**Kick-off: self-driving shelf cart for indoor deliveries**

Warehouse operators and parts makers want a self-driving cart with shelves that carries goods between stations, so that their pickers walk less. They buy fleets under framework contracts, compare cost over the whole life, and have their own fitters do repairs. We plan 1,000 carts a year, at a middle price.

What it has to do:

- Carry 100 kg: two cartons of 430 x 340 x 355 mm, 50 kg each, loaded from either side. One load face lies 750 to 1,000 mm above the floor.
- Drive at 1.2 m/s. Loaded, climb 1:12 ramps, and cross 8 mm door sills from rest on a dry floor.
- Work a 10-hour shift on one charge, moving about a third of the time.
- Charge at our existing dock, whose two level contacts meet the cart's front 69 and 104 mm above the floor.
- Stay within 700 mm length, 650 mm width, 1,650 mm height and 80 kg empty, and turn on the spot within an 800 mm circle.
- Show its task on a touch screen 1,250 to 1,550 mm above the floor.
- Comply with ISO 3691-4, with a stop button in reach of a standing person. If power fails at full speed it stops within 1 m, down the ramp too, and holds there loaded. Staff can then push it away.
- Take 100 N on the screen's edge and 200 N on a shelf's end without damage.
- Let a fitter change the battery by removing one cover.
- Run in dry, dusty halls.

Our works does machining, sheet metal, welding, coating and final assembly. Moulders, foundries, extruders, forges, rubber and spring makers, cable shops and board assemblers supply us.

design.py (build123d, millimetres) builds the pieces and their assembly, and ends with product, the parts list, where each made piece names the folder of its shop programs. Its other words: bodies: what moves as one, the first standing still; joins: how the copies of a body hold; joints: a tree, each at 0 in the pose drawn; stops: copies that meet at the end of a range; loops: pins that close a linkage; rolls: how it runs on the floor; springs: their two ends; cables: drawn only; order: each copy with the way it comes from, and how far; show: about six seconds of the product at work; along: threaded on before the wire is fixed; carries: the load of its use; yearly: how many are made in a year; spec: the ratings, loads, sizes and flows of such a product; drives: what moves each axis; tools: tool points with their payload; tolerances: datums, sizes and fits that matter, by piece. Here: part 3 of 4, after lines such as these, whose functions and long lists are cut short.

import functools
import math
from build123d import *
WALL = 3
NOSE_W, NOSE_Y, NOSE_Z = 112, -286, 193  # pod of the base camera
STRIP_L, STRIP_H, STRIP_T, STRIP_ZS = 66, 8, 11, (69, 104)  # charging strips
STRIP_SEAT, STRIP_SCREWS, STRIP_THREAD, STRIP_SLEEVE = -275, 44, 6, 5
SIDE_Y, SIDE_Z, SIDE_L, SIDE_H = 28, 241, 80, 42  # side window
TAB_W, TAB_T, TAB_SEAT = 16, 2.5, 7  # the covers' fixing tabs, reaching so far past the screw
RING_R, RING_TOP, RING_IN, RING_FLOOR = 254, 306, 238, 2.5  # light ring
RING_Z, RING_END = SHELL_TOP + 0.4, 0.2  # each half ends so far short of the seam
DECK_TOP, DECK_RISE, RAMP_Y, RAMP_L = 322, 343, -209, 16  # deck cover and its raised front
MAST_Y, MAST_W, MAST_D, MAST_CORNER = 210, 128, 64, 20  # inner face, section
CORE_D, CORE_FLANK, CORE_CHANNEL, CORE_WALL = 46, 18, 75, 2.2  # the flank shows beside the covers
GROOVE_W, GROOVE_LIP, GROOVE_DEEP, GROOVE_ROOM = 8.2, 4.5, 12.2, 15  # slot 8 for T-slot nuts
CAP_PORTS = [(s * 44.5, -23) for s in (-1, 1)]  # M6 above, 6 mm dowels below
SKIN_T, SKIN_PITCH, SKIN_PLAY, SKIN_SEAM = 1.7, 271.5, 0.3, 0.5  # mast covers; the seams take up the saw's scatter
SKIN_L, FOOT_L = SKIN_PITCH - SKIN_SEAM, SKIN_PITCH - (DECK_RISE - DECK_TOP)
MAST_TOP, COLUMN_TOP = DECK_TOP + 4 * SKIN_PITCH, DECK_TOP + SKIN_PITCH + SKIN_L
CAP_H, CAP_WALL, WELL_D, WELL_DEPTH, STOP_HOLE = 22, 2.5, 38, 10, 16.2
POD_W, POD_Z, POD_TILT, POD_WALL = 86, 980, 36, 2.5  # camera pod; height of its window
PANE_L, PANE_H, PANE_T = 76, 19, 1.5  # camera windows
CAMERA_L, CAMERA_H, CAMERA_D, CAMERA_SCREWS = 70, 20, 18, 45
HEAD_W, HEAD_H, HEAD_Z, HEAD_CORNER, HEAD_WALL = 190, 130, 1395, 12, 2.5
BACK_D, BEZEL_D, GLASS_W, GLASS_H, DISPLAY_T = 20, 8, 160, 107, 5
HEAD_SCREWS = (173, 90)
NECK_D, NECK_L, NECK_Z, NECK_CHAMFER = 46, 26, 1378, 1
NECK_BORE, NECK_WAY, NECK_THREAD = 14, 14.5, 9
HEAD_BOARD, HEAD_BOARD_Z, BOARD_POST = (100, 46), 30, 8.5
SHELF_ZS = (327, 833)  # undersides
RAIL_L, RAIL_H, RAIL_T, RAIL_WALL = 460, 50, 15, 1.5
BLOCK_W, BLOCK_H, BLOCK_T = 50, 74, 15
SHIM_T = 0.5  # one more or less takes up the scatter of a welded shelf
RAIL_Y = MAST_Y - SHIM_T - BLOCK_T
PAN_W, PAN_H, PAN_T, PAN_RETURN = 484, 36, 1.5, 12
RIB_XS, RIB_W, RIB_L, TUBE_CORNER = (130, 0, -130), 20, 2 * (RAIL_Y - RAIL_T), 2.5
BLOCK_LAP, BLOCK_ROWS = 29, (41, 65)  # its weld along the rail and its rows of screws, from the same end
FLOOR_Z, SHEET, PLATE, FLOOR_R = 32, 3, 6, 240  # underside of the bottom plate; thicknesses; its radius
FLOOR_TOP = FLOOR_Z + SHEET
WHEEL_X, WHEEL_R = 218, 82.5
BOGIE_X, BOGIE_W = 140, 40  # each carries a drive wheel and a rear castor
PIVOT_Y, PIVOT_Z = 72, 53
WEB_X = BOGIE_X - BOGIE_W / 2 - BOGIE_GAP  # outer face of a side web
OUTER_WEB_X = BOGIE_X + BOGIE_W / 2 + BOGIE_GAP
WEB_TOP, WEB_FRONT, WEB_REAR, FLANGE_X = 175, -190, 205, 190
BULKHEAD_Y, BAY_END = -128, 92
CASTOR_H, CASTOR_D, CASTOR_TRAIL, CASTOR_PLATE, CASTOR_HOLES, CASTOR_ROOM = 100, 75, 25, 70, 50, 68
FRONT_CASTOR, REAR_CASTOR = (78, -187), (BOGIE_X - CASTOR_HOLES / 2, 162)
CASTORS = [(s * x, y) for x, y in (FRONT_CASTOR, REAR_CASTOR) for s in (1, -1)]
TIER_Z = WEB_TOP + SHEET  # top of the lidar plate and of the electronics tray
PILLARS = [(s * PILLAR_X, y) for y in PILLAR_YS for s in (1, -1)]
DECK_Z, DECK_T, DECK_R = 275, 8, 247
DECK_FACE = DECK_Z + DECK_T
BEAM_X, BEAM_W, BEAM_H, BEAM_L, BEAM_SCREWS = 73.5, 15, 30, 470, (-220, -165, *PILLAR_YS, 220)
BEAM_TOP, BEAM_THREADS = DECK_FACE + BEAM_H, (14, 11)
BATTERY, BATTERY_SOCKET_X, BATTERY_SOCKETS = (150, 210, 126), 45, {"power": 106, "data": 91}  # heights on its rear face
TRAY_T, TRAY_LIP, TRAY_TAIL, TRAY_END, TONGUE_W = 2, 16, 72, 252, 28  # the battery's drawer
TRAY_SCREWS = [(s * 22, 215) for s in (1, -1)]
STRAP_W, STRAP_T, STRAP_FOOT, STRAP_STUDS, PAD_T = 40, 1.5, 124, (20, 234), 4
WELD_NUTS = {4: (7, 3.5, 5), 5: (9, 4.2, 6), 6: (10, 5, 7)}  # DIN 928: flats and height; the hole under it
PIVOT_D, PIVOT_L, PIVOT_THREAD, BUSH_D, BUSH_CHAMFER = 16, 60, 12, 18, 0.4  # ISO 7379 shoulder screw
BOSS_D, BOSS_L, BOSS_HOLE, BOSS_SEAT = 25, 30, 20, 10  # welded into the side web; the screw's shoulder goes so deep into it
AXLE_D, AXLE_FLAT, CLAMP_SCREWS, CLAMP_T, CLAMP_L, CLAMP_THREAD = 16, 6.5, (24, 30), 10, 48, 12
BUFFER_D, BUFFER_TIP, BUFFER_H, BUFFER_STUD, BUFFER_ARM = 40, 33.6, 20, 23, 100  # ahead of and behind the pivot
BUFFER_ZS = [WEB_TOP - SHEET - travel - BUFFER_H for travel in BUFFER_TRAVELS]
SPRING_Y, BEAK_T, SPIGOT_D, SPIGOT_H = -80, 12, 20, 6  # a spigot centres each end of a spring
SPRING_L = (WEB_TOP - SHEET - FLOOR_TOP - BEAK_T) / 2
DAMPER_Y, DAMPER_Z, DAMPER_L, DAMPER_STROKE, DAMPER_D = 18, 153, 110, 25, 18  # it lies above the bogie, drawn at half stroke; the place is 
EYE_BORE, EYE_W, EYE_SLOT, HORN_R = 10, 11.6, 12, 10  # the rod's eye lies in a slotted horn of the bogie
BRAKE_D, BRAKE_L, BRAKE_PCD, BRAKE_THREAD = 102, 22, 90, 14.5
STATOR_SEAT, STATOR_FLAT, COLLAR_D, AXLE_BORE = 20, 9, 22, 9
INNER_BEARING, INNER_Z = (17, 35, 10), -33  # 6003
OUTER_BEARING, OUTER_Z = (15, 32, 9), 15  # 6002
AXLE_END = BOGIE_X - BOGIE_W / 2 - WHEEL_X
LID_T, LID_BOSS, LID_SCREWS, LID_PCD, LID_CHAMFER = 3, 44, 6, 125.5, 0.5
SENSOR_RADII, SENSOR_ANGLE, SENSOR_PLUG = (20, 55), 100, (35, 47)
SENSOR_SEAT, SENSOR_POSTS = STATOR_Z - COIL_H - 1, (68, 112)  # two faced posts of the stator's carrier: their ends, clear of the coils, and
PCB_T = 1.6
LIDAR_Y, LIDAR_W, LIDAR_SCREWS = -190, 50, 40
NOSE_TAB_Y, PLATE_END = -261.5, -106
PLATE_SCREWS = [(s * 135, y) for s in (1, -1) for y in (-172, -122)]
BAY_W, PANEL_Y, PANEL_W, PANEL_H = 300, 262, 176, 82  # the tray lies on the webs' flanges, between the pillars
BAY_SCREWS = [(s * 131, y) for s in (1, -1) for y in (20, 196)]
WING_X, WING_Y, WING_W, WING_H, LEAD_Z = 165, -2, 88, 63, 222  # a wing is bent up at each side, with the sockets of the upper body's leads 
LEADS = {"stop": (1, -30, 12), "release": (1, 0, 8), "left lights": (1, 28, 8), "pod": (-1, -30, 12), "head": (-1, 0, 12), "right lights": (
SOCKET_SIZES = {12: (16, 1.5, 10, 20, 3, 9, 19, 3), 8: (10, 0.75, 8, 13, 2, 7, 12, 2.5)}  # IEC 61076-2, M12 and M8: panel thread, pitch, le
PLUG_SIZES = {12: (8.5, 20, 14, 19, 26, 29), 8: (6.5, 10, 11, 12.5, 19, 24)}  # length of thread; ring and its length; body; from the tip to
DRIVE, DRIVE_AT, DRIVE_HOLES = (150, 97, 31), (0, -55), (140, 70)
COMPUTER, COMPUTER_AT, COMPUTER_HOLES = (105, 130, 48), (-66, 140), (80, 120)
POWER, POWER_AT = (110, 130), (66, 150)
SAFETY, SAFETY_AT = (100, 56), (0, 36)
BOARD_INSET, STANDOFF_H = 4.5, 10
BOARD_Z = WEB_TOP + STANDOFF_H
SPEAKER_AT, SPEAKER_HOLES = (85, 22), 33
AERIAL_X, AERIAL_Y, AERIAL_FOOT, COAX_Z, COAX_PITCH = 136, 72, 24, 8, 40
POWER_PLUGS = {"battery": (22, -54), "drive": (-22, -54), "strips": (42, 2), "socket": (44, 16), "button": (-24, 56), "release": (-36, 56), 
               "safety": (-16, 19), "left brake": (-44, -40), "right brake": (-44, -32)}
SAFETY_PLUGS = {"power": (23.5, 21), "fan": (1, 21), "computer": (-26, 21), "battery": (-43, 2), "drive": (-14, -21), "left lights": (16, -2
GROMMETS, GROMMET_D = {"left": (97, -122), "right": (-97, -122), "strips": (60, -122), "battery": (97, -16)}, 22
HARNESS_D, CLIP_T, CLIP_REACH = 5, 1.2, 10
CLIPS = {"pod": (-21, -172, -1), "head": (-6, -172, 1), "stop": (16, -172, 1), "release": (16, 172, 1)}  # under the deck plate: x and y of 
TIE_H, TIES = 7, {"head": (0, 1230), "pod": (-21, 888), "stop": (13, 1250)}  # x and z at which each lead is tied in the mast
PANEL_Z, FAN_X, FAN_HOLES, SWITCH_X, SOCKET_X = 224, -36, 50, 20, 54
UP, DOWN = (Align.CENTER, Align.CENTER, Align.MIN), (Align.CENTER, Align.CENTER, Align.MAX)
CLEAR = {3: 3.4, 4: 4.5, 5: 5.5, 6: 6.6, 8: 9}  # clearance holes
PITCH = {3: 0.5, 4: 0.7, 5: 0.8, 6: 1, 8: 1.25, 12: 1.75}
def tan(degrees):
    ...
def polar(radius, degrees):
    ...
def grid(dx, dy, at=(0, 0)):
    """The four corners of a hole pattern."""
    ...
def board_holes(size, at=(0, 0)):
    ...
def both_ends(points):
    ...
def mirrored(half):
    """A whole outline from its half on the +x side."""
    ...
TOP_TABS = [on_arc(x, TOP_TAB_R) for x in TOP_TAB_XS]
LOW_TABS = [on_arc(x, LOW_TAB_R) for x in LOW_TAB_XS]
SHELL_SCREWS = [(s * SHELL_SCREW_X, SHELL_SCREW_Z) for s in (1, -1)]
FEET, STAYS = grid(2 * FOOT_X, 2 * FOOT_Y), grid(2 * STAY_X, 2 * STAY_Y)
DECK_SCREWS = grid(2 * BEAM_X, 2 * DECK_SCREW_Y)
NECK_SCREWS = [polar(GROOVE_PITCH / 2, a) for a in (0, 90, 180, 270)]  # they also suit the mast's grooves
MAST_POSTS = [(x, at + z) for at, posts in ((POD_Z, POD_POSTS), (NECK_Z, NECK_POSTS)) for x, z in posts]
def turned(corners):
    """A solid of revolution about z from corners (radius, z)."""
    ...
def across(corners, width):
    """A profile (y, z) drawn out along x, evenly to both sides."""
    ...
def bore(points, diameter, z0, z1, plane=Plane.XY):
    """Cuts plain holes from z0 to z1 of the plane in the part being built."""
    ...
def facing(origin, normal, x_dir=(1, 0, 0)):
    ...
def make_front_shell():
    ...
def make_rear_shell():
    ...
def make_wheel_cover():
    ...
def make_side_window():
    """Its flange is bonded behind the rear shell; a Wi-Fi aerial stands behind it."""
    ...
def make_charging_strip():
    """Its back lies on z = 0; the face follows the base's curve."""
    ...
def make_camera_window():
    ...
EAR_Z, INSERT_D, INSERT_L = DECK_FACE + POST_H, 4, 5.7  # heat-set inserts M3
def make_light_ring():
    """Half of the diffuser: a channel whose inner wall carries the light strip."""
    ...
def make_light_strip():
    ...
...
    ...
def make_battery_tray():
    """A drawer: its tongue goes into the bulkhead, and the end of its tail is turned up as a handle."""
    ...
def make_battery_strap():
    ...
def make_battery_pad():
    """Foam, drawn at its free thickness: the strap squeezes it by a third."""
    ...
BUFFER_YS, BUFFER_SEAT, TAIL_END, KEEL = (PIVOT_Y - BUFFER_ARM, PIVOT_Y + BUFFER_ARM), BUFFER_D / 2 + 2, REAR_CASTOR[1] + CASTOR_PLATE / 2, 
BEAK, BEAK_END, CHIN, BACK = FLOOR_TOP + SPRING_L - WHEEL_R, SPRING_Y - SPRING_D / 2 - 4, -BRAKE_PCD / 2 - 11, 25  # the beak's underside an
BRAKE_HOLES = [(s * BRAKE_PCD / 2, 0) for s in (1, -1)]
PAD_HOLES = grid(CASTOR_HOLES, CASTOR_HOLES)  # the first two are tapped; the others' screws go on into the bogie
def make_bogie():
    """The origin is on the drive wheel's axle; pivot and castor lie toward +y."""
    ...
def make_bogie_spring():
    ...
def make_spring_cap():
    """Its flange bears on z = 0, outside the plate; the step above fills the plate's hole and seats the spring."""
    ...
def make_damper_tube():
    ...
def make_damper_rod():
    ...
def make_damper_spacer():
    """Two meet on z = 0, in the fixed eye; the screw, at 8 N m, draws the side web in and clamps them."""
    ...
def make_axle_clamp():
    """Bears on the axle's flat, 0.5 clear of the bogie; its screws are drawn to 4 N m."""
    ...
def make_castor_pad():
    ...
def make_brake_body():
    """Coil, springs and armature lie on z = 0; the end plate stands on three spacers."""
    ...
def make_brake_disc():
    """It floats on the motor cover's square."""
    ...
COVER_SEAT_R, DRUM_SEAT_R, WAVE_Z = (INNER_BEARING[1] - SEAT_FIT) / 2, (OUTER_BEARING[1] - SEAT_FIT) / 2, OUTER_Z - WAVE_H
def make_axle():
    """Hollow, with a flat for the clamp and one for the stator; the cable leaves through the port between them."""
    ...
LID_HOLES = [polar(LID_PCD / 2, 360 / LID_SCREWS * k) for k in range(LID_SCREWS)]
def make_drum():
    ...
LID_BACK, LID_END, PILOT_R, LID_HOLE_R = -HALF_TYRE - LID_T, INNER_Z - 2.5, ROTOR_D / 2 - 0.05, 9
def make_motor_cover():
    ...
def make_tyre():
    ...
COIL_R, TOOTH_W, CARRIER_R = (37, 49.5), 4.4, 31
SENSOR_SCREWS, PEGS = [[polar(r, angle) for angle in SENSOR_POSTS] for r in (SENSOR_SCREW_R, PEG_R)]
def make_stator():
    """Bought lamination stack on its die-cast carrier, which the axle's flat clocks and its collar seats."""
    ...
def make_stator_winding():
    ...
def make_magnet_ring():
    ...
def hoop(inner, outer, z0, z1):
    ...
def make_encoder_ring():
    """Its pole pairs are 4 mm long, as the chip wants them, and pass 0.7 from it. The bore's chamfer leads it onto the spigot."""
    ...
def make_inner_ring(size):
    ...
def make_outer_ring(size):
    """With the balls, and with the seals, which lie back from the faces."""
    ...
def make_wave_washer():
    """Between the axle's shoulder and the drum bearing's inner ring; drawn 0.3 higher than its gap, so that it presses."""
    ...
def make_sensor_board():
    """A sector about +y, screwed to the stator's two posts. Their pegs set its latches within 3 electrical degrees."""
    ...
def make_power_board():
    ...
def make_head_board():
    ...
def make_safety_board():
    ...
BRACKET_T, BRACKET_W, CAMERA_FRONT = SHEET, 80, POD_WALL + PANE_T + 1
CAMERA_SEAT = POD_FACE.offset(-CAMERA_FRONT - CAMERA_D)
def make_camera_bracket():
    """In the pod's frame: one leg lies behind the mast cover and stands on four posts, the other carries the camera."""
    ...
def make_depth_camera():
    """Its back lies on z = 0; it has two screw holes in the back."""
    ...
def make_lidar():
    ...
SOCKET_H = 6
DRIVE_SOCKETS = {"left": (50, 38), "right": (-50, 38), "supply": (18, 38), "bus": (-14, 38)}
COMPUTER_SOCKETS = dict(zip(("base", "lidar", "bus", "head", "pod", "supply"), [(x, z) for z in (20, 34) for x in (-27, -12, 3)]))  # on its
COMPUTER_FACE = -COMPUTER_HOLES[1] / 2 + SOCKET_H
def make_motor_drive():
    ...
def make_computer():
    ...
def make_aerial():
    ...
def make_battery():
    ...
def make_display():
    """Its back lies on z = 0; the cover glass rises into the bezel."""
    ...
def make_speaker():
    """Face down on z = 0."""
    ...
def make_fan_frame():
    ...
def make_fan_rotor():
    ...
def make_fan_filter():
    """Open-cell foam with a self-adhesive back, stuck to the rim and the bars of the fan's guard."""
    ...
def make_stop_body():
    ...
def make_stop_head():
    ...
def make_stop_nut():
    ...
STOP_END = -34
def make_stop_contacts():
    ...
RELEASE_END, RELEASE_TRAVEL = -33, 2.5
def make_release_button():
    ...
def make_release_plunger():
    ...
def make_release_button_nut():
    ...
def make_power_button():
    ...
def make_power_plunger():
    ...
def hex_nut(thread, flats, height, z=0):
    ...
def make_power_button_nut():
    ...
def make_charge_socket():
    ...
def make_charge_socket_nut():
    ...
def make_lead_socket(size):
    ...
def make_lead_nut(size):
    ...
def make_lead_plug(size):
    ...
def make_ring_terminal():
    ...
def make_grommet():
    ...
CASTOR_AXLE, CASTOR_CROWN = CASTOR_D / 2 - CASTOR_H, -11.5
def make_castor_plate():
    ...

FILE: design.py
def make_castor_fork():
    with BuildPart() as fork:
        add(across([(-23, CASTOR_CROWN), (-23, CASTOR_CROWN - 9), (CASTOR_TRAIL - 4, CASTOR_AXLE - 14, 9), (CASTOR_TRAIL + 14, CASTOR_AXLE - 6, 9), (23, CASTOR_CROWN)], 32))
        with Locations((0, 0, CASTOR_CROWN - 2.5)):
            Box(28, 120, 80, align=DOWN, mode=Mode.SUBTRACT)
        add(turned([(0, CASTOR_CROWN), (24, CASTOR_CROWN), (23, -7), (0, -7)]))  # lower race
        bore([(0, 0)], 10.2, -20, 0)
        with Locations((0, CASTOR_TRAIL, CASTOR_AXLE)):  # riveted axle
            Cylinder(4, 32, rotation=(0, 90, 0))
            with GridLocations(34, 0, 2, 1):
                Cylinder(6, 2, rotation=(0, 90, 0))
    return fork.part


def make_castor_wheel():
    """About its own axle, z."""
    half = [(4.1, 13.8), (10, 13.8), (10, 6), (25, 6), (26, 12.5), (CASTOR_D / 2, 12.5, 5)]
    return turned(half + [(c[0], -c[1], *c[2:]) for c in half[::-1]])


def make_pivot_bush():
    return turned([(PIVOT_D / 2, -11), (BUSH_D / 2 - 0.4, -11), (BUSH_D / 2, -10.2), (BUSH_D / 2, 0), (12, 0), (12, 1), (PIVOT_D / 2, 1)])


def make_buffer():
    """Its plate lies on z = 0, with the stud toward +z."""
    return turned([(0, -BUFFER_H), (BUFFER_TIP / 2, -BUFFER_H, 2.4), (BUFFER_D / 2, 0), (4, 0), (4, BUFFER_STUD), (0, BUFFER_STUD)])


def with_socket(corners, key, top, depth):
    with BuildPart() as part:
        add(turned(corners))
        with BuildSketch(Plane.XY.offset(top)):
            RegularPolygon(key / 2, 6, major_radius=False)
        extrude(amount=-depth, mode=Mode.SUBTRACT)
    return part.part


def shank(d, length):
    tip = min(0.12 * d, 0.6)
    return [(0, -length), (d / 2 - tip, -length), (d / 2, tip - length), (d / 2, 0)]


def make_cap_screw(d, length):
    head, key = {4: (7, 3), 5: (8.5, 4), 6: (10, 5), 8: (13, 6)}[d]
    return with_socket([*shank(d, length), (head / 2, 0), (head / 2, 0.9 * d), (head / 2 - 0.1 * d, d), (0, d)], key, d, 0.55 * d)


def make_button_screw(d, length):
    head, key, high = *{4: (7.6, 2.5), 5: (9.5, 3), 6: (10.5, 4)}[d], 0.55 * d
    return with_socket([*shank(d, length), (head / 2, 0), (head / 2, 0.15 * high), (0.42 * head, 0.55 * high), (0.25 * head, high), (0, high)], key, high, 0.6 * high)


def pan_head(corners):
    with BuildPart() as screw:
        add(turned([*corners, (2.75, 0), (2.75, 2.4, 1.2), (0, 2.4)]))
        with Locations((0, 0, 2.4)), PolarLocations(0, 2, angular_range=180):
            Box(2.8, 0.7, 2.6, mode=Mode.SUBTRACT)
    return screw.part


def make_pan_screw(length):
    return pan_head(shank(3, length))


def make_tapping_screw(length):
    return pan_head([(0, -length), (0.3, -length), (1.45, 2.3 - length), (1.45, 0)])


def make_thumb_screw():
    """DIN 464, M5 x 10; the knurl is left smooth"""
    return turned([*shank(5, 10), (5, 0), (5, 7.5), (9.5, 7.5), (10, 8), (10, 11), (9.5, 11.5), (0, 11.5)])


def make_stud():
    return turned([(0, 0), (2, 0), (2, 9.5), (1.55, 10), (0, 10)])


def make_lock_nut():
    with BuildPart() as nut:
        add(hex_nut(4, 7, 3.2))
        add(turned([(2, 3.2), (3.3, 3.2), (2.8, 5), (2, 5)]))
    return nut.part


def make_pivot_screw():
    """ISO 7379; its shoulder seats on z = 0."""
    r, thread = PIVOT_D / 2 - 0.02, PIVOT_THREAD / 2
    return with_socket([(0, -18), (thread - 1, -18), (thread, -17), (thread, -4), (4.8, -4), (4.8, 0), (r - 0.5, 0), (r, 0.5), (r, PIVOT_L), (12, PIVOT_L), (12, PIVOT_L + 9), (11, PIVOT_L + 10), (0, PIVOT_L + 10)],
                       8, PIVOT_L + 10, 6.6)


def make_weld_nut(size):
    flats, height, _ = WELD_NUTS[size]
    with BuildPart() as nut:
        Box(flats, flats, height, align=UP)
        bore([(0, 0)], size, 0, height)
    return nut.part


def make_clinch_nut():
    return turned([(2, -0.9), (2.7, -0.9), (2.7, 0), (3.95, 0), (3.95, 2), (2, 2)])


def make_standoff():
    return hoop(3, 4.2, 0, STANDOFF_H)


def make_dowel(d, length):
    r, c = d / 2, d / 10
    return turned([(0, 0), (r - c, 0), (r, c), (r, length - c), (r - c, length), (0, length)])


def make_cable_bush(hole, wall):
    """Its flange lies on z = 0; it keeps a cable off the hole's edge."""
    r = hole / 2
    return turned([(r - wall, 1.2, 0.8), (r + 1.5, 1.2), (r + 1.5, 0), (r, 0), (r, -9), (r - 0.3, -10), (r - wall, -10)])


def make_cable_clip():
    """A P-clip on z = 0; the lead lies along y, and the screw is at +x."""
    r, bend, end, upper = (HARNESS_D + CLIP_T) / 2, 1 + CLIP_T / 2, CLIP_REACH + 5, 1.5 * CLIP_T + 0.2
    fall = math.degrees(math.asin((r + CLIP_T / 2 - upper - bend) / (r + bend)))
    knee = polar(r + bend, fall)[0]
    with BuildPart() as clip:
        with BuildLine(Plane.XZ) as path:
            Line((end, CLIP_T / 2), (0, CLIP_T / 2))
            CenterArc((0, r + CLIP_T / 2), r, -90, -270 - fall)
            CenterArc((knee, upper + bend), bend, 180 - fall, 90 + fall)
            Line((knee, upper), (end, upper))
        with BuildSketch(facing((end, 0, CLIP_T / 2), (-1, 0, 0), (0, 1, 0))):
            Rectangle(10, CLIP_T)
        sweep(path=path.line)
        bore([(CLIP_REACH, 0)], 4.4, 0, 3)
        fillet(clip.edges().filter_by(Axis.Z).group_by(Axis.X)[-1], 4)
    return clip.part


def make_tie_mount():
    """Its adhesive foot lies on z = 0; the tie holds a lead that runs along y."""
    with BuildPart() as mount:
        Box(19, 19, 1.5, align=UP)
        Box(9, 9, TIE_H - HARNESS_D / 2, align=UP)
        with BuildSketch(Plane.XZ):
            with Locations((0, TIE_H)):
                Circle(HARNESS_D / 2 + 1.2)
                Circle(HARNESS_D / 2 + 0.1, mode=Mode.SUBTRACT)
        extrude(amount=1.25, both=True)
    return mount.part


def make_ring_insert():
    return hoop(3, INSERT_D, -INSERT_L, 0)


def make_strip_sleeve():
    """The lug is clamped to the strip through this, and not through the plastic."""
    return hoop(3.2, STRIP_SLEEVE, 0, WALL)


def make_sleeve():
    return hoop(CLEAR[6], SLEEVE_D, 0, SLEEVE_L)


def make_slot_nut():
    """Its shoulders lie on z = 0; the groove runs along x."""
    with BuildPart() as nut:
        with Locations((3, 0, 0)):
            add(across(mirrored([(4.35, -6.4), (6.75, -4), (6.75, 0), (3.9, 0), (3.9, 1.2)]), 22))
        with Locations((11.6, 0, -5.95)):  # sprung ball
            Sphere(1.75)
        bore([(0, 0)], 6, -7, 2)
    return nut.part


# ================================================================ Places
def forward(x, y, z):
    """z toward the front, y up."""
    return facing((x, y, z), (0, -1, 0)).location


def backward(x, y, z):
    return facing((x, y, z), (0, 1, 0), (-1, 0, 0)).location


def outward(side, x, y, z):
    """z away from the robot's middle on that side, y up."""
    return facing((side * x, y, z), (side, 0, 0), (0, side, 0)).location


def over(points, z):
    return [Pos(x, y, z) for x, y in points]


def under(points, z):
    return [Pos(x, y, z) * FLIP for x, y in points]


SIDES, FLIP = (1, -1), Rot(180, 0, 0)  # left first
ENDS = (Location(), Rot(0, 0, 180))  # front first
HUBS = [outward(s, WHEEL_X, 0, WHEEL_R) for s in SIDES]
MASTS = [end * Pos(0, -MAST_Y) for end in ENDS]
MAST_FRONT = -MAST_Y - MAST_D
POD = Pos(0, MAST_FRONT, POD_Z)
HEAD = forward(0, MAST_FRONT - NECK_L - BACK_D, HEAD_Z)
HEAD_BOARD_SEAT = HEAD_WALL - BACK_D + BOARD_POST
CAPS = [mast * Pos(0, 0, top) for mast, top in zip(MASTS, (MAST_TOP, COLUMN_TOP))]
WELLS = [cap * Pos(0, -MAST_D / 2, CAP_H - WELL_DEPTH) for cap in CAPS]
FAN = forward(FAN_X, PANEL_Y - SHEET, PANEL_Z)
SWITCH, SOCKET = backward(SWITCH_X, PANEL_Y, PANEL_Z), backward(SOCKET_X, PANEL_Y, PANEL_Z)
PACK = Pos(0, 0, FLOOR_TOP + TRAY_T)
BRAKES = [outward(s, BOGIE_X + BOGIE_W / 2, 0, WHEEL_R) for s in SIDES]
PADS = [Location((x, y, CASTOR_H), (0, 0, 0 if x > 0 else 180)) for x, y in CASTORS[2:]]
SPRING_FEET = [(x, y, z) for x, y in SPRINGS for z in (FLOOR_TOP, FLOOR_TOP + SPRING_L + BEAK_T)]  # on each side the lower one first

SPRING_CAPS = [place for point in SPRINGS for place in (*over([point], FLOOR_Z), *under([point], WEB_TOP))]
DAMPERS = [Pos(s * BOGIE_X, DAMPER_Y, DAMPER_Z) for s in SIDES]
HARNESS_Z = DECK_Z - CLIP_T - HARNESS_D / 2
LEAD_SOCKETS = {name: outward(side, WING_X - SHEET, y, LEAD_Z) for name, (side, y, size) in LEADS.items()}
LEAD_PLUGS = {name: LEAD_SOCKETS[name] * Pos(0, 0, SOCKET_SIZES[size][2] - PLUG_SIZES[size][0]) for name, (side, y, size) in LEADS.items()}
TIE_PLACES = {name: forward(x, -MAST_Y - GROOVE_DEEP - CORE_WALL, z) if name == "stop" else backward(x, MAST_FRONT + SKIN_T, z) for name, (x, z) in TIES.items()}
BLOCKS = [mast * place for place in (backward(0, SHIM_T, SHELF_ZS[0] + RAIL_H - BLOCK_LAP), backward(0, SHIM_T, SHELF_ZS[1] + BLOCK_LAP) * Rot(0, 0, 180)) for mast in MASTS]
TERMINAL_T = 0.8
DOUBLERS = [backward(0, MAST_FRONT + SKIN_T, NECK_Z), forward(0, MAST_FRONT - NECK_L - HEAD_WALL, NECK_Z)]  # in the mast and in the screen
POST_STUDS = [backward(x, MAST_FRONT + SKIN_T, z) for x, z in MAST_POSTS]


if __name__ == "__main__":
    m3x6, m3x8, m4x10, m4x12 = make_pan_screw(6), make_pan_screw(8), make_button_screw(4, 10), make_button_screw(4, 12)
    m6x20, m6x25, m8x25, tapping = make_cap_screw(6, 20), make_cap_screw(6, 25), make_cap_screw(8, 25), make_tapping_screw(13)
    copies = lambda piece, places: [place * piece for place in places]
    assembly = Compound(children=[
        Pos(0, 0, FLOOR_Z) * make_bottom_plate(),  # Bottom plate-1
        Pos(WEB_X, 0, 0) * make_left_web(),  # Left web-1
        Pos(-WEB_X, 0, 0) * make_right_web(),  # Right web-1
        forward(0, BULKHEAD_Y, 0) * make_bulkhead(),  # Bulkhead-1
        *copies(make_outer_web(), [outward(1, x, 0, 0) for x in (OUTER_WEB_X, -OUTER_WEB_X - PLATE)]),  # Outer web
        Pos(0, 0, CASTOR_H) * make_front_bridge(),  # Front bridge-1
        *copies(make_pivot_boss(), [outward(s, WEB_X, PIVOT_Y, PIVOT_Z) for s in SIDES]),  # Pivot boss
        *copies(make_weld_nut(6), [outward(s, WEB_X - SHEET, DAMPER_Y, DAMPER_Z) * FLIP for s in SIDES]),  # Damper nut
        *copies(make_weld_nut(4), over(SPRING_NUTS, FLOOR_TOP) + under(SPRING_NUTS, WEB_TOP - SHEET)),  # Spring nut
        *copies(make_weld_nut(4), over(FLOOR_NUTS[4], FLOOR_TOP) + under(FLANGE_NUTS[4], WEB_TOP - SHEET)),  # Cover nut
        *copies(make_weld_nut(5), under(FLOOR_NUTS[5], FLOOR_Z) + under(FLANGE_NUTS[5], WEB_TOP - SHEET)),  # Tray nut
        *copies(make_cap_screw(4, 8), under(SHELL_PINS, FLOOR_Z)),  # Shell pin

        *copies(make_bogie(), [Pos(s * BOGIE_X, 0, WHEEL_R) for s in SIDES]),  # Bogie
        *copies(make_pivot_bush(), [Pos(s * BOGIE_X, 0, 0) * outward(e, BOGIE_W / 2, PIVOT_Y, PIVOT_Z) for s in SIDES for e in SIDES]),  # Pivot bush
        *copies(make_pivot_screw(), [outward(s, WEB_X - BOSS_SEAT, PIVOT_Y, PIVOT_Z) for s in SIDES]),  # Pivot screw
        *copies(make_buffer(), [Pos(s * BOGIE_X, y, z) * FLIP for s in SIDES for y, z in zip(BUFFER_YS, BUFFER_ZS)]),  # Bump buffer
        *copies(make_dowel(SPIGOT_D, BEAK_T + 2 * SPIGOT_H), over(SPRINGS, WHEEL_R + BEAK - SPIGOT_H)),  # Spring pin
        *copies(make_bogie_spring(), [Pos(*foot) for foot in SPRING_FEET]),  # Bogie spring
        *copies(make_spring_cap(), SPRING_CAPS),  # Spring cap
        *copies(m4x10, [cap * place for cap in SPRING_CAPS for place in under(SPRING_CAP_HOLES, -SHEET)]),  # Spring screw
        *copies(make_damper_tube(), DAMPERS),  # Damper tube
        *copies(make_damper_rod(), [damper * Pos(0, DAMPER_L) for damper in DAMPERS]),  # Damper rod
        *copies(make_dowel(EYE_BORE, BOGIE_W), [damper * outward(1, -BOGIE_W / 2, DAMPER_L, 0) for damper in DAMPERS]),  # Damper pin
        *copies(make_damper_spacer(), [damper * outward(s, 0, 0, 0) for damper in DAMPERS for s in SIDES]),  # Damper spacer
        *copies(make_cap_screw(6, 60), [outward(s, OUTER_WEB_X + PLATE, DAMPER_Y, DAMPER_Z) for s in SIDES]),  # Damper screw
        *copies(make_axle_clamp(), [Pos(s * BOGIE_X, 0, WHEEL_R - AXLE_FLAT - CLAMP_T) for s in SIDES]),  # Axle clamp
        *copies(m6x20, under([p for s in SIDES for p in grid(*CLAMP_SCREWS, (s * BOGIE_X, 0))], WHEEL_R - AXLE_FLAT - CLAMP_T)),  # Clamp screw
        *copies(make_brake_body(), BRAKES),  # Brake body
        *copies(make_brake_disc(), BRAKES),  # Brake disc
        *copies(make_cap_screw(5, 35), [brake * place for brake in BRAKES for place in over(BRAKE_HOLES, BRAKE_L)]),  # Brake screw
        *copies(make_cable_bush(NECK_BORE, 1.2), over(BRAKE_WAYS, WEB_TOP)),  # Brake bush

        *copies(make_axle(), HUBS),  # Axle
        *copies(make_cable_bush(AXLE_BORE, 0.6), [hub * Pos(0, 0, AXLE_END) * FLIP for hub in HUBS]),  # Axle bush
        *copies(make_stator(), HUBS),  # Stator
        *copies(make_stator_winding(), HUBS),  # Stator winding
        *copies(make_sensor_board(), [hub * Pos(0, 0, SENSOR_SEAT) * Rot(0, 180, 0) for hub in HUBS]),  # Sensor board
        *copies(m3x6, [hub * place for hub in HUBS for place in under(SENSOR_SCREWS, SENSOR_SEAT - PCB_T)]),  # Sensor screw
        *copies(make_drum(), HUBS),  # Drum
        *copies(make_magnet_ring(), HUBS),  # Magnet ring
        *copies(make_tyre(), HUBS),  # Tyre
        *copies(make_motor_cover(), HUBS),  # Motor cover
        *copies(make_encoder_ring(), HUBS),  # Encoder ring
        *copies(make_inner_ring(INNER_BEARING), [hub * Pos(0, 0, INNER_Z) for hub in HUBS]),  # Cover bearing inner
        *copies(make_outer_ring(INNER_BEARING), [hub * Pos(0, 0, INNER_Z) for hub in HUBS]),  # Cover bearing outer
        *copies(make_inner_ring(OUTER_BEARING), [hub * Pos(0, 0, OUTER_Z) for hub in HUBS]),  # Drum bearing inner
        *copies(make_outer_ring(OUTER_BEARING), [hub * Pos(0, 0, OUTER_Z) for hub in HUBS]),  # Drum bearing outer
        *copies(make_wave_washer(), [hub * Pos(0, 0, WAVE_Z) for hub in HUBS]),  # Wave washer
        *copies(m4x12, [hub * place for hub in HUBS for place in under(LID_HOLES, LID_BACK)]),  # Motor screw

        *copies(make_castor_plate(), over(CASTORS, CASTOR_H)),  # Castor plate
        *copies(make_castor_fork(), over(CASTORS, CASTOR_H)),  # Castor fork
        *copies(make_castor_wheel(), [outward(1, x, y + CASTOR_TRAIL, CASTOR_D / 2) for x, y in CASTORS]),  # Castor wheel
        *copies(make_castor_pad(), PADS),  # Castor pad
        *copies(make_button_screw(6, 10), under(castor_screws(FRONT_CASTOR), CASTOR_H - 2.5) + [pad * place for pad in PADS for place in under(PAD_HOLES[:2], -2.5)]),  # Castor screw
        *copies(make_button_screw(6, 20), [pad * place for pad in PADS for place in under(PAD_HOLES[2:], -2.5)]),  # Pad screw

        Pos(0, 0, FLOOR_TOP) * make_battery_tray(),  # Battery tray-1
        PACK * make_battery(),  # Battery-1
        PACK * Pos(0, 0, BATTERY[2]) * make_battery_pad(),  # Battery pad-1
        PACK * make_battery_strap(),  # Battery strap-1
        *copies(make_stud(), over(grid(*STRAP_STUDS), FLOOR_TOP)),  # Strap stud
        *copies(make_lock_nut(), [PACK * place for place in over(grid(*STRAP_STUDS), STRAP_T)]),  # Strap nut
        *copies(make_thumb_screw(), over(TRAY_SCREWS, FLOOR_TOP + TRAY_T)),  # Thumb screw

        Pos(0, 0, WEB_TOP) * make_lidar_plate(),  # Lidar plate-1
        *copies(m4x10, over(PLATE_SCREWS, TIER_Z)),  # Plate screw
        Pos(0, 0, WEB_TOP) * make_electronics_tray(),  # Electronics tray-1
        *copies(make_button_screw(5, 12), over(BAY_SCREWS, TIER_Z)),  # Tray screw
        *copies(make_clinch_nut(), under(UNIT_SCREWS, WEB_TOP) + [backward(x, PANEL_Y, z) for x, z in FAN_SCREWS] + [forward(x, PANEL_Y - SHEET, z) for x, z in SHELL_SCREWS]),  # Unit nut
        *copies(make_standoff(), over(STANDOFFS, WEB_TOP)),  # Standoff
        *copies(make_grommet(), over(GROMMETS.values(), TIER_Z)),  # Grommet
        Pos(0, LIDAR_Y, TIER_Z) * make_lidar(),  # Lidar-1
        *copies(m3x8, under(grid(LIDAR_SCREWS, LIDAR_SCREWS, (0, LIDAR_Y)), WEB_TOP)),  # Lidar screw
        *copies(make_depth_camera(), [forward(0, NOSE_TAB_Y, NOSE_Z), POD * CAMERA_SEAT.location]),  # Depth camera
        *copies(m3x8, [backward(s * CAMERA_SCREWS / 2, NOSE_TAB_Y + SHEET, NOSE_Z) for s in SIDES]),  # Base camera screw
        Pos(*DRIVE_AT, TIER_Z) * make_motor_drive(),  # Motor drive-1
        Pos(*COMPUTER_AT, TIER_Z) * make_computer(),  # Computer-1
        *copies(m4x10, over(UNIT_SCREWS, TIER_Z + 3)),  # Unit screw
        *copies(make_aerial(), [Pos(s * AERIAL_X, AERIAL_Y, TIER_Z) for s in SIDES]),  # Aerial
        Pos(*POWER_AT, BOARD_Z) * make_power_board(),  # Power board-1
        Pos(*SAFETY_AT, BOARD_Z) * make_safety_board(),  # Safety board-1
        *copies(m3x6, over(STANDOFFS, BOARD_Z + PCB_T)),  # Board screw
        Pos(*SPEAKER_AT, TIER_Z) * make_speaker(),  # Speaker-1
        *copies(m3x6, over(SPEAKER_SCREWS, TIER_Z + 2)),  # Speaker screw
        FAN * Pos(0, 0, 15) * FLIP * make_fan_frame(),  # Fan frame-1
        FAN * Pos(0, 0, 15) * FLIP * make_fan_rotor(),  # Fan rotor-1
        backward(FAN_X, PANEL_Y, PANEL_Z) * make_fan_filter(),  # Fan filter-1
        *copies(make_button_screw(4, 20), [FAN * place for place in over(grid(FAN_HOLES, FAN_HOLES), 15)]),  # Fan screw
        SWITCH * make_power_button(),  # Power button-1
        SWITCH * make_power_plunger(),  # Power plunger-1
        SWITCH * make_power_button_nut(),  # Power button nut-1
        SOCKET * make_charge_socket(),  # Charge socket-1
        SOCKET * make_charge_socket_nut(),  # Charge socket nut-1
        LEAD_SOCKETS["stop"] * make_lead_socket(12),  # Stop socket-1
        LEAD_SOCKETS["pod"] * make_lead_socket(12),  # Pod socket-1
        LEAD_SOCKETS["head"] * make_lead_socket(12),  # Head socket-1
        LEAD_SOCKETS["release"] * make_lead_socket(8),  # Release socket-1
        *copies(make_lead_socket(8), [LEAD_SOCKETS[lead] for lead in ("left lights", "right lights")]),  # Light socket
        *copies(make_lead_nut(12), [LEAD_SOCKETS[lead] * Pos(0, 0, SHEET) for lead in ("stop", "pod", "head")]),  # Large socket nut
        *copies(make_lead_nut(8), [LEAD_SOCKETS[lead] * Pos(0, 0, SHEET) for lead in ("release", "left lights", "right lights")]),  # Small socket nut
        LEAD_PLUGS["stop"] * make_lead_plug(12),  # Stop plug-1
        LEAD_PLUGS["pod"] * make_lead_plug(12),  # Pod plug-1
        LEAD_PLUGS["head"] * make_lead_plug(12),  # Head plug-1
        LEAD_PLUGS["release"] * make_lead_plug(8),  # Release plug-1
        *copies(make_lead_plug(8), [LEAD_PLUGS[lead] for lead in ("left lights", "right lights")]),  # Light plug

        *copies(make_pillar(), over(PILLARS, WEB_TOP)),  # Pillar
        *copies(m8x25, under(PILLARS, WEB_TOP - SHEET) + over(PILLARS, DECK_FACE)),  # Pillar screw
        Pos(0, 0, DECK_Z) * make_deck_plate(),  # Deck plate-1
        *copies(make_deck_beam(), [Pos(s * BEAM_X, 0, DECK_FACE) for s in SIDES]),  # Deck beam
        *copies(m6x20, under(BEAM_HOLES, DECK_Z)),  # Beam screw
        MASTS[0] * Pos(0, 0, DECK_FACE) * make_mast_core(),  # Mast core-1
        MASTS[1] * Pos(0, 0, DECK_FACE) * make_column_core(),  # Column core-1
        *copies(make_dowel(6, 16), over(DOWELS, DECK_FACE - 6)),  # Dowel
        *copies(m8x25, under(MAST_SCREWS, DECK_Z)),  # Mast screw
        *copies(make_cable_clip(), [facing((x, y, DECK_Z), (0, 0, -1), (way, 0, 0)).location for x, y, way in CLIPS.values()]),  # Cable clip
        *copies(m4x10, under(CLIP_SCREWS, DECK_Z - 2 * CLIP_T - 0.2)),  # Clip screw
        *copies(make_tie_mount(), TIE_PLACES.values()),  # Tie mount

        ENDS[0] * make_front_shell(),  # Front shell-1
        ENDS[1] * make_rear_shell(),  # Rear shell-1
        *copies(make_wheel_cover(), ENDS),  # Wheel cover
        *copies(make_side_window(), [Location(), Pos(0, 0, 2 * SIDE_Z) * Rot(0, 180, 0)]),  # Side window
        *copies(m4x10, under(LOW_TABS + FEET, FLOOR_Z - TAB_T)),  # Skirt screw
        *copies(m4x10, [backward(x, PANEL_Y + WALL, z) for x, z in SHELL_SCREWS]),  # Shell screw
        *copies(m4x12, over(STAYS, WEB_TOP + TAB_T)),  # Stay screw
        *copies(make_charging_strip(), [forward(0, STRIP_SEAT, z) for z in STRIP_ZS]),  # Charging strip
        *copies(make_strip_sleeve(), [backward(STRIP_SCREWS / 2, STRIP_SEAT, z) for z in STRIP_ZS]),  # Strip sleeve
        *copies(make_ring_terminal(), [backward(STRIP_SCREWS / 2, STRIP_SEAT + WALL, z) * Rot(0, 0, 180) for z in STRIP_ZS]),  # Ring terminal
        *copies(m3x8, [backward(s * STRIP_SCREWS / 2, STRIP_SEAT + WALL + TERMINAL_T * (s > 0), z) for z in STRIP_ZS for s in SIDES]),  # Strip screw
        *copies(make_camera_window(), [forward(0, NOSE_Y + WALL + PANE_T, NOSE_Z), POD * POD_FACE.offset(-POD_WALL - PANE_T).location]),  # Camera window
        *copies(make_light_ring(), ENDS),  # Light ring
        *copies(make_light_strip(), ENDS),  # Light strip
        *copies(make_ring_insert(), under(both_ends(TOP_TABS), DECK_FACE)),  # Ring insert
        *copies(make_pan_screw(12), under(both_ends(TOP_TABS), DECK_Z)),  # Ring screw
        Location() * make_deck_cover(),  # Deck cover-1
        *copies(m4x12, over(DECK_SCREWS, BEAM_TOP + WALL)),  # Deck screw

        MASTS[0] * Pos(0, 0, DECK_RISE) * make_foot_cover(),  # Foot cover-1
        *copies(make_mast_cover(), [MASTS[m] * Pos(0, 0, DECK_TOP + rise) for m, rise in ((0, SKIN_PITCH), (1, 0), (1, SKIN_L))]),  # Mast cover
        MASTS[0] * Pos(0, 0, DECK_TOP + 2 * SKIN_PITCH) * make_camera_cover(),  # Camera cover-1
        MASTS[0] * Pos(0, 0, DECK_TOP + 3 * SKIN_PITCH) * make_head_cover(),  # Head cover-1
        *copies(make_stud(), POST_STUDS),  # Post stud
        *copies(make_mast_post(), [stud * Pos(0, 0, SHEET) for stud in POST_STUDS]),  # Mast post
        *copies(m4x12, [backward(x, -MAST_Y, z) for x, z in MAST_POSTS]),  # Post screw
        POD * make_camera_hood(),  # Camera hood-1
        POD * make_camera_bracket(),  # Camera bracket-1
        *copies(tapping, [POD * backward(x, SKIN_T + BRACKET_T, z) for x, z in POD_SCREWS]),  # Hood screw
        *copies(m3x8, [POD * CAMERA_SEAT.location * Pos(s * CAMERA_SCREWS / 2, 0, -BRACKET_T) * FLIP for s in SIDES]),  # Pod camera screw
        forward(0, MAST_FRONT, NECK_Z) * make_neck(),  # Neck-1
        DOUBLERS[0] * make_neck_plate(),  # Neck plate-1
        DOUBLERS[1] * make_screen_plate(),  # Screen plate-1
        *copies(make_cable_bush(NECK_BORE, 1.2), [plate * Pos(0, 0, SHEET) for plate in DOUBLERS]),  # Neck bush
        *copies(m4x12, [plate * place for plate in DOUBLERS for place in over(NECK_SCREWS, SHEET)]),  # Neck screw
        HEAD * make_screen_back(),  # Screen back-1
        HEAD * make_screen_bezel(),  # Screen bezel-1
        HEAD * Pos(0, 0, BEZEL_D - HEAD_WALL - DISPLAY_T) * make_display(),  # Display-1
        HEAD * Pos(0, HEAD_BOARD_Z, HEAD_BOARD_SEAT) * make_head_board(),  # Head board-1
        *copies(make_tapping_screw(9.5), [HEAD * place for place in over(board_holes(HEAD_BOARD, (0, HEAD_BOARD_Z)), HEAD_BOARD_SEAT + PCB_T)]),  # Head board screw
        *copies(tapping, [HEAD * place for place in under(grid(*HEAD_SCREWS), -HEAD_POST - 2)]),  # Screen screw
        *copies(make_mast_cap(), CAPS),  # Mast cap
        *copies(make_sleeve(), [cap * place for cap in CAPS for place in over(CAP_PORTS, 0)]),  # Cap sleeve
        *copies(make_button_screw(6, 16), [cap * place for cap in CAPS for place in over(CAP_PORTS, SLEEVE_L)]),  # Cap screw
        WELLS[0] * make_stop_body(),  # Stop body-1
        WELLS[0] * make_stop_head(),  # Stop head-1
        WELLS[0] * make_stop_nut(),  # Stop nut-1
        WELLS[0] * make_stop_contacts(),  # Stop contacts-1
        WELLS[1] * make_release_button(),  # Release button-1
        WELLS[1] * make_release_plunger(),  # Release plunger-1
        WELLS[1] * make_release_button_nut(),  # Release button nut-1

        *copies(make_slot_nut(), [block * place * Rot(0, 0, 90) for block in BLOCKS for place in over(BLOCK_HOLES, -SHIM_T - GROOVE_LIP)]),  # Slot nut
        *copies(make_shelf_shim(), [block * Pos(0, 0, -SHIM_T) for block in BLOCKS]),  # Shelf shim
        *copies(make_shelf_block(), BLOCKS),  # Shelf block
        *copies(m6x25, [block * place for block in BLOCKS for place in over(BLOCK_HOLES, BLOCK_T)]),  # Block screw
        *copies(make_shelf_pan(), [Pos(0, 0, z) for z in SHELF_ZS]),  # Shelf pan
        *copies(make_shelf_rail(), [end * Pos(0, RAIL_T / 2 - RAIL_Y, z + RAIL_H / 2) for z in SHELF_ZS for end in ENDS]),  # Shelf rail
        *copies(make_shelf_rib(), [Pos(x, 0, z + PAN_H - PAN_T - RIB_W / 2) * Rot(0, 0, 90) for z in SHELF_ZS for x in RIB_XS]),  # Shelf rib
        *copies(make_rail_cap(), [facing((s * RAIL_L / 2, e * RAIL_Y, z + RAIL_H / 2), (0, -e, 0), (s, 0, 0)).location for z in SHELF_ZS for s in SIDES for e in (-1, 1)]),  # Rail cap
        *copies(make_carton(), [Pos(0, 0, z + PAN_H) for z in SHELF_ZS]),  # Carton
    ])


# ================================================================ Product
def made(material, finish, *names, **more):
    return {name: {"folder": name.lower().replace(" ", "_"), "material": material, "finish": finish, **more} for name in names}


def standard(size, *names):
    return {name: {"bought": size} for name in names}


def unit(bought, material, finish, grams, **more):
    return {"bought": bought, "material": material, "finish": finish, "grams": grams, **more}


def threads(d, z0, z1, points=((0, 0),), male=False, pitch=None):
    return [{"male": male, "d": d, "pitch": pitch or PITCH[d], "from": [x, y, z0], "to": [x, y, z1]} for x, y in points]


def each(name, first, last=None):
    """The copies of a piece: the first so many, or those from first to last."""
    return [f"{name}-{n}" for n in (range(first, last + 1) if last else range(1, first + 1))]


def put(names, way=None, travel=40, **more):
    return {"put": [names] if isinstance(names, str) else names, **({"from": list(way), "travel": travel} if way else {}), **more}


def group(name, *steps):
    return {"group": name, "steps": list(steps)}


def at(place, *point):
    return tuple((place * Pos(*point)).position)


def cable(d, *corners, finish="black rubber", first=None):
    """A cable through corners, bent at 3.5 diameters. first: a body and how many of the corners move with it."""
    body, count = first or ("frame", 0)
    corners, through = [Vector(c) for c in corners], []
    ways = [(b - a).normalized() for a, b in zip(corners, corners[1:])]
    for n, corner in enumerate(corners):
        before, after = ways[max(n - 1, 0)], ways[min(n, len(ways) - 1)]
        setback = 3.5 * d * tan(before.get_angle(after) / 2)
        marks = [(corner - before * setback, before), (corner + after * setback, after)] if setback > 0.01 else [(corner, after)]
        through += [[body if n < count else "frame", [round(v, 2) for v in p], [round(v, 3) for v in w]] for p, w in marks]
    return {"d": d, "finish": finish, "through": through}


def pair(*corners):
    """A red and a black wire side by side."""
    return [cable(1.2, *[Vector(c) + Vector(1, 1, 1) * shift for c in corners], finish=colour) for shift, colour in ((0.45, "red plastic"), (-0.45, "black plastic"))]


def drop(xy, z_end, z):
    """The last two corners of a cable that comes down onto a socket."""
    return [(*xy, z), (*xy, z_end)]


def power(plug, z):
    return drop((POWER_AT[0] + POWER_PLUGS[plug][0], POWER_AT[1] + POWER_PLUGS[plug][1]), BOARD_Z + PCB_T, z)


def safety(plug, z):
    return drop((SAFETY_AT[0] + SAFETY_PLUGS[plug][0], SAFETY_AT[1] + SAFETY_PLUGS[plug][1]), BOARD_Z + PCB_T, z)


def drive(socket, z, dy=0):
    return drop((DRIVE_AT[0] + DRIVE_SOCKETS[socket][0], DRIVE_AT[1] + DRIVE_SOCKETS[socket][1] + dy), TIER_Z + DRIVE[2], z)

def computer(socket, y):
    """The last two corners of a cable that comes straight from y to a socket in the computer's front."""
    x, z = COMPUTER_AT[0] + COMPUTER_SOCKETS[socket][0], TIER_Z + COMPUTER_SOCKETS[socket][1]
    return [(x, y, z), (x, COMPUTER_AT[1] + COMPUTER_FACE - SOCKET_H, z)]


def from_battery(socket, shift, z):
    """Out of the pack's rear face, round its corner and up through the tray."""
    (x, y), start = GROMMETS["battery"], at(PACK, BATTERY_SOCKET_X, BATTERY[1] / 2 + SOCKET_H, BATTERY_SOCKETS[socket])
    return [start, (start[0], 150, start[2]), (x, 150, start[2]), (x, y + shift, start[2]), (x, y + shift, z)]


def from_socket(lead, x):
    """From the back of a wing's socket, straight inward to so far from the middle."""
    side, y, size = LEADS[lead]
    return [at(LEAD_SOCKETS[lead], 0, 0, -SOCKET_SIZES[size][5]), (side * x, y, LEAD_Z)]


def from_plug(lead, z):
    bend, arm = PLUG_SIZES[LEADS[lead][2]][4:]
    end = at(LEAD_PLUGS[lead], 0, arm, bend)
    return [end, (*end[:2], z)]


def up_the_mast(lead, lane, turn, top):
    """From its plug along the deck plate's underside, first at x = lane and last through its clip from y = turn; then through the plate and up the channel."""
    (side, y, _), (x, end, _) = LEADS[lead], CLIPS[lead]
    run = [(side * lane, y), (side * lane, turn - math.copysign(45, end)), (x, turn), (x, math.copysign(HARNESS_Y, end))]
    return [*from_plug(lead, HARNESS_Z), *[(*point, HARNESS_Z) for point in run], (*run[-1], top)]


def tied(name, below, above):
    return [at(TIE_PLACES[name], 0, y, TIE_H) for y in (-below, above)]


def motor_cables(n, side):
    """Phases and sensor lead lie side by side in the axle; they and the brake's lead hang in bows that take up the bogie's swing."""
    s, hub, brake, (x, end), (bx, by) = SIDES[n - 1], HUBS[n - 1], BRAKES[n - 1], GROMMETS[side], BRAKE_WAYS[n - 1]
    rise = lambda y, shift: [(x + shift, y, WHEEL_R), (x + shift, y - 60, WHEEL_R + 10), (x + shift, end, 125), (x + shift, end, 240), *drive(side, 240, y)]
    (px, py), plug_z = polar(*SENSOR_PLUG), SENSOR_SEAT - PCB_T - 1.4
    phases = [at(hub, 1.1, -CARRIER_R, -3.5), at(hub, 1.1, 0, -3.5), at(hub, 1.1, 0, AXLE_END)]
    lead = [at(hub, -px - 2, py - 2, plug_z), at(hub, -px - 7, py - 12, plug_z), at(hub, -31, 6, plug_z), at(hub, -18, -22, -12), at(hub, -2.9, -22, -11), at(hub, -2.9, 0, -11), at(hub, -2.9, 0, AXLE_END)]
    coil = [at(brake, *polar(r, 90 + 60 * s), 11) for r in (BRAKE_D / 2, BRAKE_D / 2 + 22)]
    return [cable(5.5, *phases, *rise(s * 1.1, 0), first=(f"{side} bogie", 3)), cable(2, *lead, *rise(s * -2.9, s * 5), finish="grey plastic", first=(f"{side} bogie", 7)),
            cable(3, *coil, (bx, -50, 146), (bx, by, 146), (bx, by, 195), (bx, 100, 195), (s * 130, 104, 232), *power(f"{side} brake", 232), first=(f"{side} bogie", 1))]


def bogie_steps(n):
    s, two = SIDES[n - 1], lambda name: each(name, 2 * n - 1, 2 * n)
    damper, screws = [f"Damper tube-{n}", f"Damper rod-{n}"], each("Spring screw", 4 * n - 3, 4 * n)
    return [group(f"bogie {n}", put(f"Bogie-{n}"), put(two("Pivot bush")[0], LEFT, 15), put(two("Pivot bush")[1], RIGHT, 15), put(two("Bump buffer"), ABOVE, 30), put(f"Spring pin-{n}", ABOVE, 20),
                  put(damper, ABOVE, 25), put(f"Damper pin-{n}", LEFT, 45), put(two("Damper spacer")[0], LEFT, 10), put(two("Damper spacer")[1], RIGHT, 10)),
            put(f"@bogie {n}", REAR, 380), put([f"Pivot screw-{n}", f"Damper screw-{n}"], (s, 0, 0), 90),
            *[put(part, way, travel) for k, way in enumerate((BELOW, ABOVE)) for part, travel in ((two("Bogie spring")[k], 70), (two("Spring cap")[k], 15), (screws[2 * k:2 * k + 2], 15))],
            put([f"Brake body-{n}", f"Brake disc-{n}"], (s, 0, 0), 90), put(two("Brake screw"), (s, 0, 0), 60), put(f"Brake bush-{n}", ABOVE, 15), put(f"Castor pad-{n}", BELOW, 110)]


def motor_steps(n):
    s = SIDES[n - 1]
    outside, inside, me = (s, 0, 0), (-s, 0, 0), lambda *names: [f"{name}-{n}" for name in names]
    return [  # each bearing is pressed into its housing by its outer ring, and then slides onto the axle
        group(f"drum {n}", put(me("Drum")), put(me("Magnet ring"), inside), put(me("Drum bearing inner", "Drum bearing outer"), inside, 50), put(me("Tyre"), inside, 50)),
        group(f"cover {n}", put(me("Motor cover")), put(me("Encoder ring"), outside, 10), put(me("Cover bearing inner", "Cover bearing outer"), outside, 20)),
        group(f"motor {n}", put(me("Axle")), put(me("Axle bush"), inside, 15), put(me("Stator", "Stator winding"), outside), put(me("Sensor board"), inside, 85),
              put(each("Sensor screw", 2 * n - 1, 2 * n), inside, 85), put(me("Wave washer"), outside, 15), put(f"@drum {n}", outside, 60), put(f"@cover {n}", inside, 85),
              put(each("Motor screw", LID_SCREWS * (n - 1) + 1, LID_SCREWS * n), inside, 80)),
        put(f"@motor {n}", outside, 130), put(me("Axle clamp"), BELOW, 80), put(each("Clamp screw", 4 * n - 3, 4 * n), BELOW, 90)]


def motor_joins(n):
    pairs = [("Axle bush", "Axle", "press"), ("Stator", "Axle", "press"), ("Magnet ring", "Drum", "glue"), ("Tyre", "Drum", "glue"),
             ("Encoder ring", "Motor cover", "glue"), ("Cover bearing outer", "Motor cover", "press"), ("Drum bearing outer", "Drum", "press"),
             ("Stator", "Axle", "glue"), ("Cover bearing outer", "Motor cover", "glue"), ("Drum bearing outer", "Drum", "glue"),  # pressed with retaining compound: the aluminium widens when warm
             ("Cover bearing inner", "Axle", "glue")]  # retaining compound locks this ring against the collar; the drum's floats on the wave washer
    return [[f"{a}-{n}", f"{b}-{n}", how] for a, b, how in pairs] + [[part, f"Bogie-{n}", "press"] for part in (*each("Pivot bush", 2 * n - 1, 2 * n), f"Spring pin-{n}", f"Damper pin-{n}")]


def web_parts(n):
    """What is welded to a side web before it goes in: the parts on its inner face, and the nuts under its flange."""
    return [f"Pivot boss-{n}", f"Damper nut-{n}"], [*each("Cover nut", 14 - 2 * n, 15 - 2 * n), *each("Cover nut", 12 + 2 * n, 13 + 2 * n), *each("Tray nut", 2 * n + 1, 2 * n + 2),
                                                    *each("Spring nut", 2 * n + 3, 2 * n + 4)]


def lead_parts(name, size, coding, rating, grams):
    """A socket and the plug that alone fits it."""
    thread, pitch, length = SOCKET_SIZES[size][:3]
    return {f"{name} socket": unit(f"panel socket with flying leads, M{size}, coding {coding}, {rating}", "brass", "nickel", grams[0],
                                   threads=threads(thread, 0, length, male=True, pitch=pitch) + threads(size, 1, length, pitch=1)),
            f"{name} plug": unit(f"angled plug moulded onto its lead, M{size}, coding {coding}, {rating}", "TPU", BLACK, grams[1], threads=threads(size, 0, PLUG_SIZES[size][0], male=True, pitch=1))}


def shelf_group(n):
    rails = each("Shelf rail", 2 * n - 1, 2 * n)
    return group(f"shelf {n}", put(f"Shelf pan-{n}"), put(each("Shelf rib", 3 * n - 2, 3 * n), BELOW), put(rails[0], FRONT, 10), put(rails[1], REAR, 10),
                 put(f"Shelf block-{2 * n - 1}", FRONT, 10), put(f"Shelf block-{2 * n}", REAR, 10), put(each("Rail cap", 4 * n - 3, 4 * n - 2), LEFT, 25), put(each("Rail cap", 4 * n - 1, 4 * n), RIGHT, 25))


def shelf_steps(n):
    return [put(f"@shelf {n}", LEFT, 560), put(each("Shelf shim", 2 * n - 1, 2 * n), LEFT, 310), put(each("Block screw", 8 * n - 7, 8 * n - 4), REAR), put(each("Block screw", 8 * n - 3, 8 * n), FRONT)]


def shelf_joins(n):
    rails, ribs, pan = each("Shelf rail", 2 * n - 1, 2 * n), each("Shelf rib", 3 * n - 2, 3 * n), f"Shelf pan-{n}"
    return ([[a, b, "weld"] for a in rails for b in ribs + [pan]] + [[rib, pan, "weld"] for rib in ribs] + [[f"Carton-{n}", pan, "rests"]]
            + [[block, rail, "weld"] for block, rail in zip(each("Shelf block", 2 * n - 1, 2 * n), rails)]
            + [[cap, rails[k % 2], "glue"] for k, cap in enumerate(each("Rail cap", 4 * n - 3, 4 * n))])


ABOVE, BELOW, FRONT, REAR, LEFT, RIGHT = (0, 0, 1), (0, 0, -1), (0, -1, 0), (0, 1, 0), (1, 0, 0), (-1, 0, 0)
HANDS = ((1, "left"), (2, "right"))
CORNERS = list(enumerate(("front left", "front right", "rear left", "rear right"), 1))
BLACK, WHITE, GRAPHITE = "#28282a plastic", "white plastic", "#28282a paint"
POD_BACK = tuple(-POD_FACE.z_dir)
HARNESS_Y, LIGHT_R, LIGHT_Z = MAST_Y + 26, RING_IN + 4.2, RING_Z + RING_FLOOR + 6
TERMINAL_END = (STRIP_SCREWS / 2 + 16, STRIP_SEAT + WALL + 2.4)
HEAD_EDGE, HEAD_PLUG_Z = HEAD_BOARD_Z - HEAD_BOARD[1] / 2 + 1, HEAD_BOARD_SEAT + PCB_T + 2
STOP_LUG, RELEASE_LUG, POD_PLUG = at(WELLS[0], 4.4, 6.65, STOP_END), at(WELLS[1], 0, 0, RELEASE_END), at(POD * CAMERA_SEAT.location, 0, 0, -34)
WEBS = ("Left web-1", "Right web-1")
STATOR = "hub motor stator 105 x 32, 27 slots, on a carrier with sensor posts, wound for 24 V 200 W, with thermistor"
CASTOR = "swivel castor 75 mm, polyurethane, plate 70 x 70, double ball race, 80 kg"
STOP = "emergency stop button 16 mm, 30 mm head, twist release, 2 NC"
BUTTON = "latching push button 19 mm, 24 V 5 A"
CHARGER = "DC charging socket 5.5 x 2.5, panel thread M12, 36 V 8 A"
BLOWER = "axial fan 60 x 60 x 15, 12 V 1.2 W, 28 m3/h"
BRAKE = "flat spring-applied brake 12 N m, 24 V 19 W, 102 x 22, disc for a 26 mm square"
RELEASE_BUTTON = "panel push button 16 mm, momentary, flush, 3 A"
DAMPER = "hydraulic damper 18 x 110 between 10 mm eyes at half stroke, stroke 25, 6 N s/mm both ways, 800 N"

product = {
    "name": "Logistics delivery mobile robot",
    "yearly": 1000,
    "pieces": {
        **made("mild steel S235", GRAPHITE, "Bottom plate", "Left web", "Right web", "Bulkhead", "Outer web", "Front bridge", "Shelf pan", "Shelf rail", "Shelf rib", "Shelf block"),
        **made("steel DC01", "zinc steel", "Battery tray", "Battery strap", "Shelf shim"),
        **made("mild steel S235", "zinc steel", "Axle clamp", "Castor pad"),
        **made("structural steel S355", GRAPHITE, "Pivot boss"),
        **made("steel C45", "blackened steel", "Axle"),
        **made("spring steel", "zinc steel", "Bogie spring"),
        **made("aluminium 6061-T6", "aluminium", "Bogie", "Spring cap", "Mast post", "Pillar", "Deck plate", "Deck beam"),
        **made("aluminium 6061-T6", GRAPHITE, "Neck"),
        **made("aluminium 5052-H32", "aluminium", "Lidar plate", "Electronics tray", "Camera bracket", "Neck plate", "Screen plate"),
        **made("aluminium A356", "aluminium", "Drum", "Motor cover"),
        **made("aluminium 6063-T6", "aluminium", "Mast core", "Column core"),
        **made("aluminium 6063-T6", "white paint", "Foot cover", "Mast cover", "Camera cover", "Head cover"),
        **made("PC-ABS V0", BLACK, "Front shell", "Rear shell", "Wheel cover", "Side window", "Rail cap"),
        **made("ABS", WHITE, "Deck cover", "Mast cap", "Camera hood", "Screen back", "Screen bezel"),
        **made("PC", "#1fc4f4 plastic", "Light ring"),
        **made("acrylic", "#101014 plastic", "Camera window"),
        **made("brass C360", "nickel", "Charging strip"),
        **made("rubber", "black rubber", "Tyre"),
        **made("foam", "black rubber", "Battery pad", "Fan filter"),
        **made("FR4", "green", "Power board", "Safety board", "Sensor board", "Head board"),
        # Every screw in a metal thread gets medium thread-locker. The thumb screws have a dry nylon patch instead, and so have all that touch PC, PC-ABS or ABS
        # or go into an insert in them, since the liquid cracks these; those that bear on plastic are only drawn snug.
        **standard("ISO4762 M8x25", "Pillar screw", "Mast screw"),
        **standard("ISO4762 M6x60", "Damper screw"),
        **standard("ISO4762 M6x25", "Block screw"),
        **standard("ISO4762 M6x20", "Clamp screw", "Beam screw"),
        **standard("ISO4762 M5x35", "Brake screw"),
        **standard("ISO4762 M4x8", "Shell pin"),
        **standard("ISO7380 M6x20", "Pad screw"),
        **standard("ISO7380 M6x16", "Cap screw"),
        **standard("ISO7380 M6x10", "Castor screw"),
        **standard("ISO7380 M5x12", "Tray screw"),
        **standard("ISO7380 M4x20", "Fan screw"),
        **standard("ISO7380 M4x12", "Motor screw", "Neck screw", "Stay screw", "Deck screw", "Post screw"),
        **standard("ISO7380 M4x10", "Unit screw", "Plate screw", "Skirt screw", "Shell screw", "Clip screw", "Spring screw"),
        **standard("ISO7045 M3x12", "Ring screw"),
        **standard("ISO7045 M3x8", "Lidar screw", "Base camera screw", "Pod camera screw", "Strip screw"),
        **standard("ISO7045 M3x6", "Board screw", "Speaker screw", "Sensor screw"),
        **standard("TAPPING 2.9x13", "Hood screw", "Screen screw"),
        **standard("TAPPING 2.9x9.5", "Head board screw"),
        **standard("CLINCH M4", "Unit nut"),
        **standard("STUD M4x10", "Strap stud", "Post stud"),
        **standard("ISO10511 M4", "Strap nut"),
        **standard("INSERT M3x5.7", "Ring insert"),
        **standard("STANDOFF M3x10", "Standoff"),
        **standard("ISO2338 6x16", "Dowel"),
        **standard("ISO2338 10x40", "Damper pin"),
        **standard("ISO2338 20x24", "Spring pin"),
        **standard("BEARING 6003", "Cover bearing inner", "Cover bearing outer"),
        **standard("BEARING 6002", "Drum bearing inner", "Drum bearing outer"),
        **{name: unit(f"square weld nut DIN 928 M{size}", "steel", GRAPHITE, grams, threads=threads(size, 0, WELD_NUTS[size][1]))
           for name, size, grams in (("Cover nut", 4, 1), ("Spring nut", 4, 1), ("Tray nut", 5, 2), ("Damper nut", 6, 3))},
        "Pivot screw": unit("shoulder screw 16 x 60, M12, ISO 7379, 12.9", "alloy steel 12.9", "blackened steel", 139.7, threads=threads(PIVOT_THREAD, -4, -18, male=True)),
        "Damper tube": unit(DAMPER, "steel", "blackened steel", 75),
        "Damper rod": unit(DAMPER, "steel", "chrome", 30),
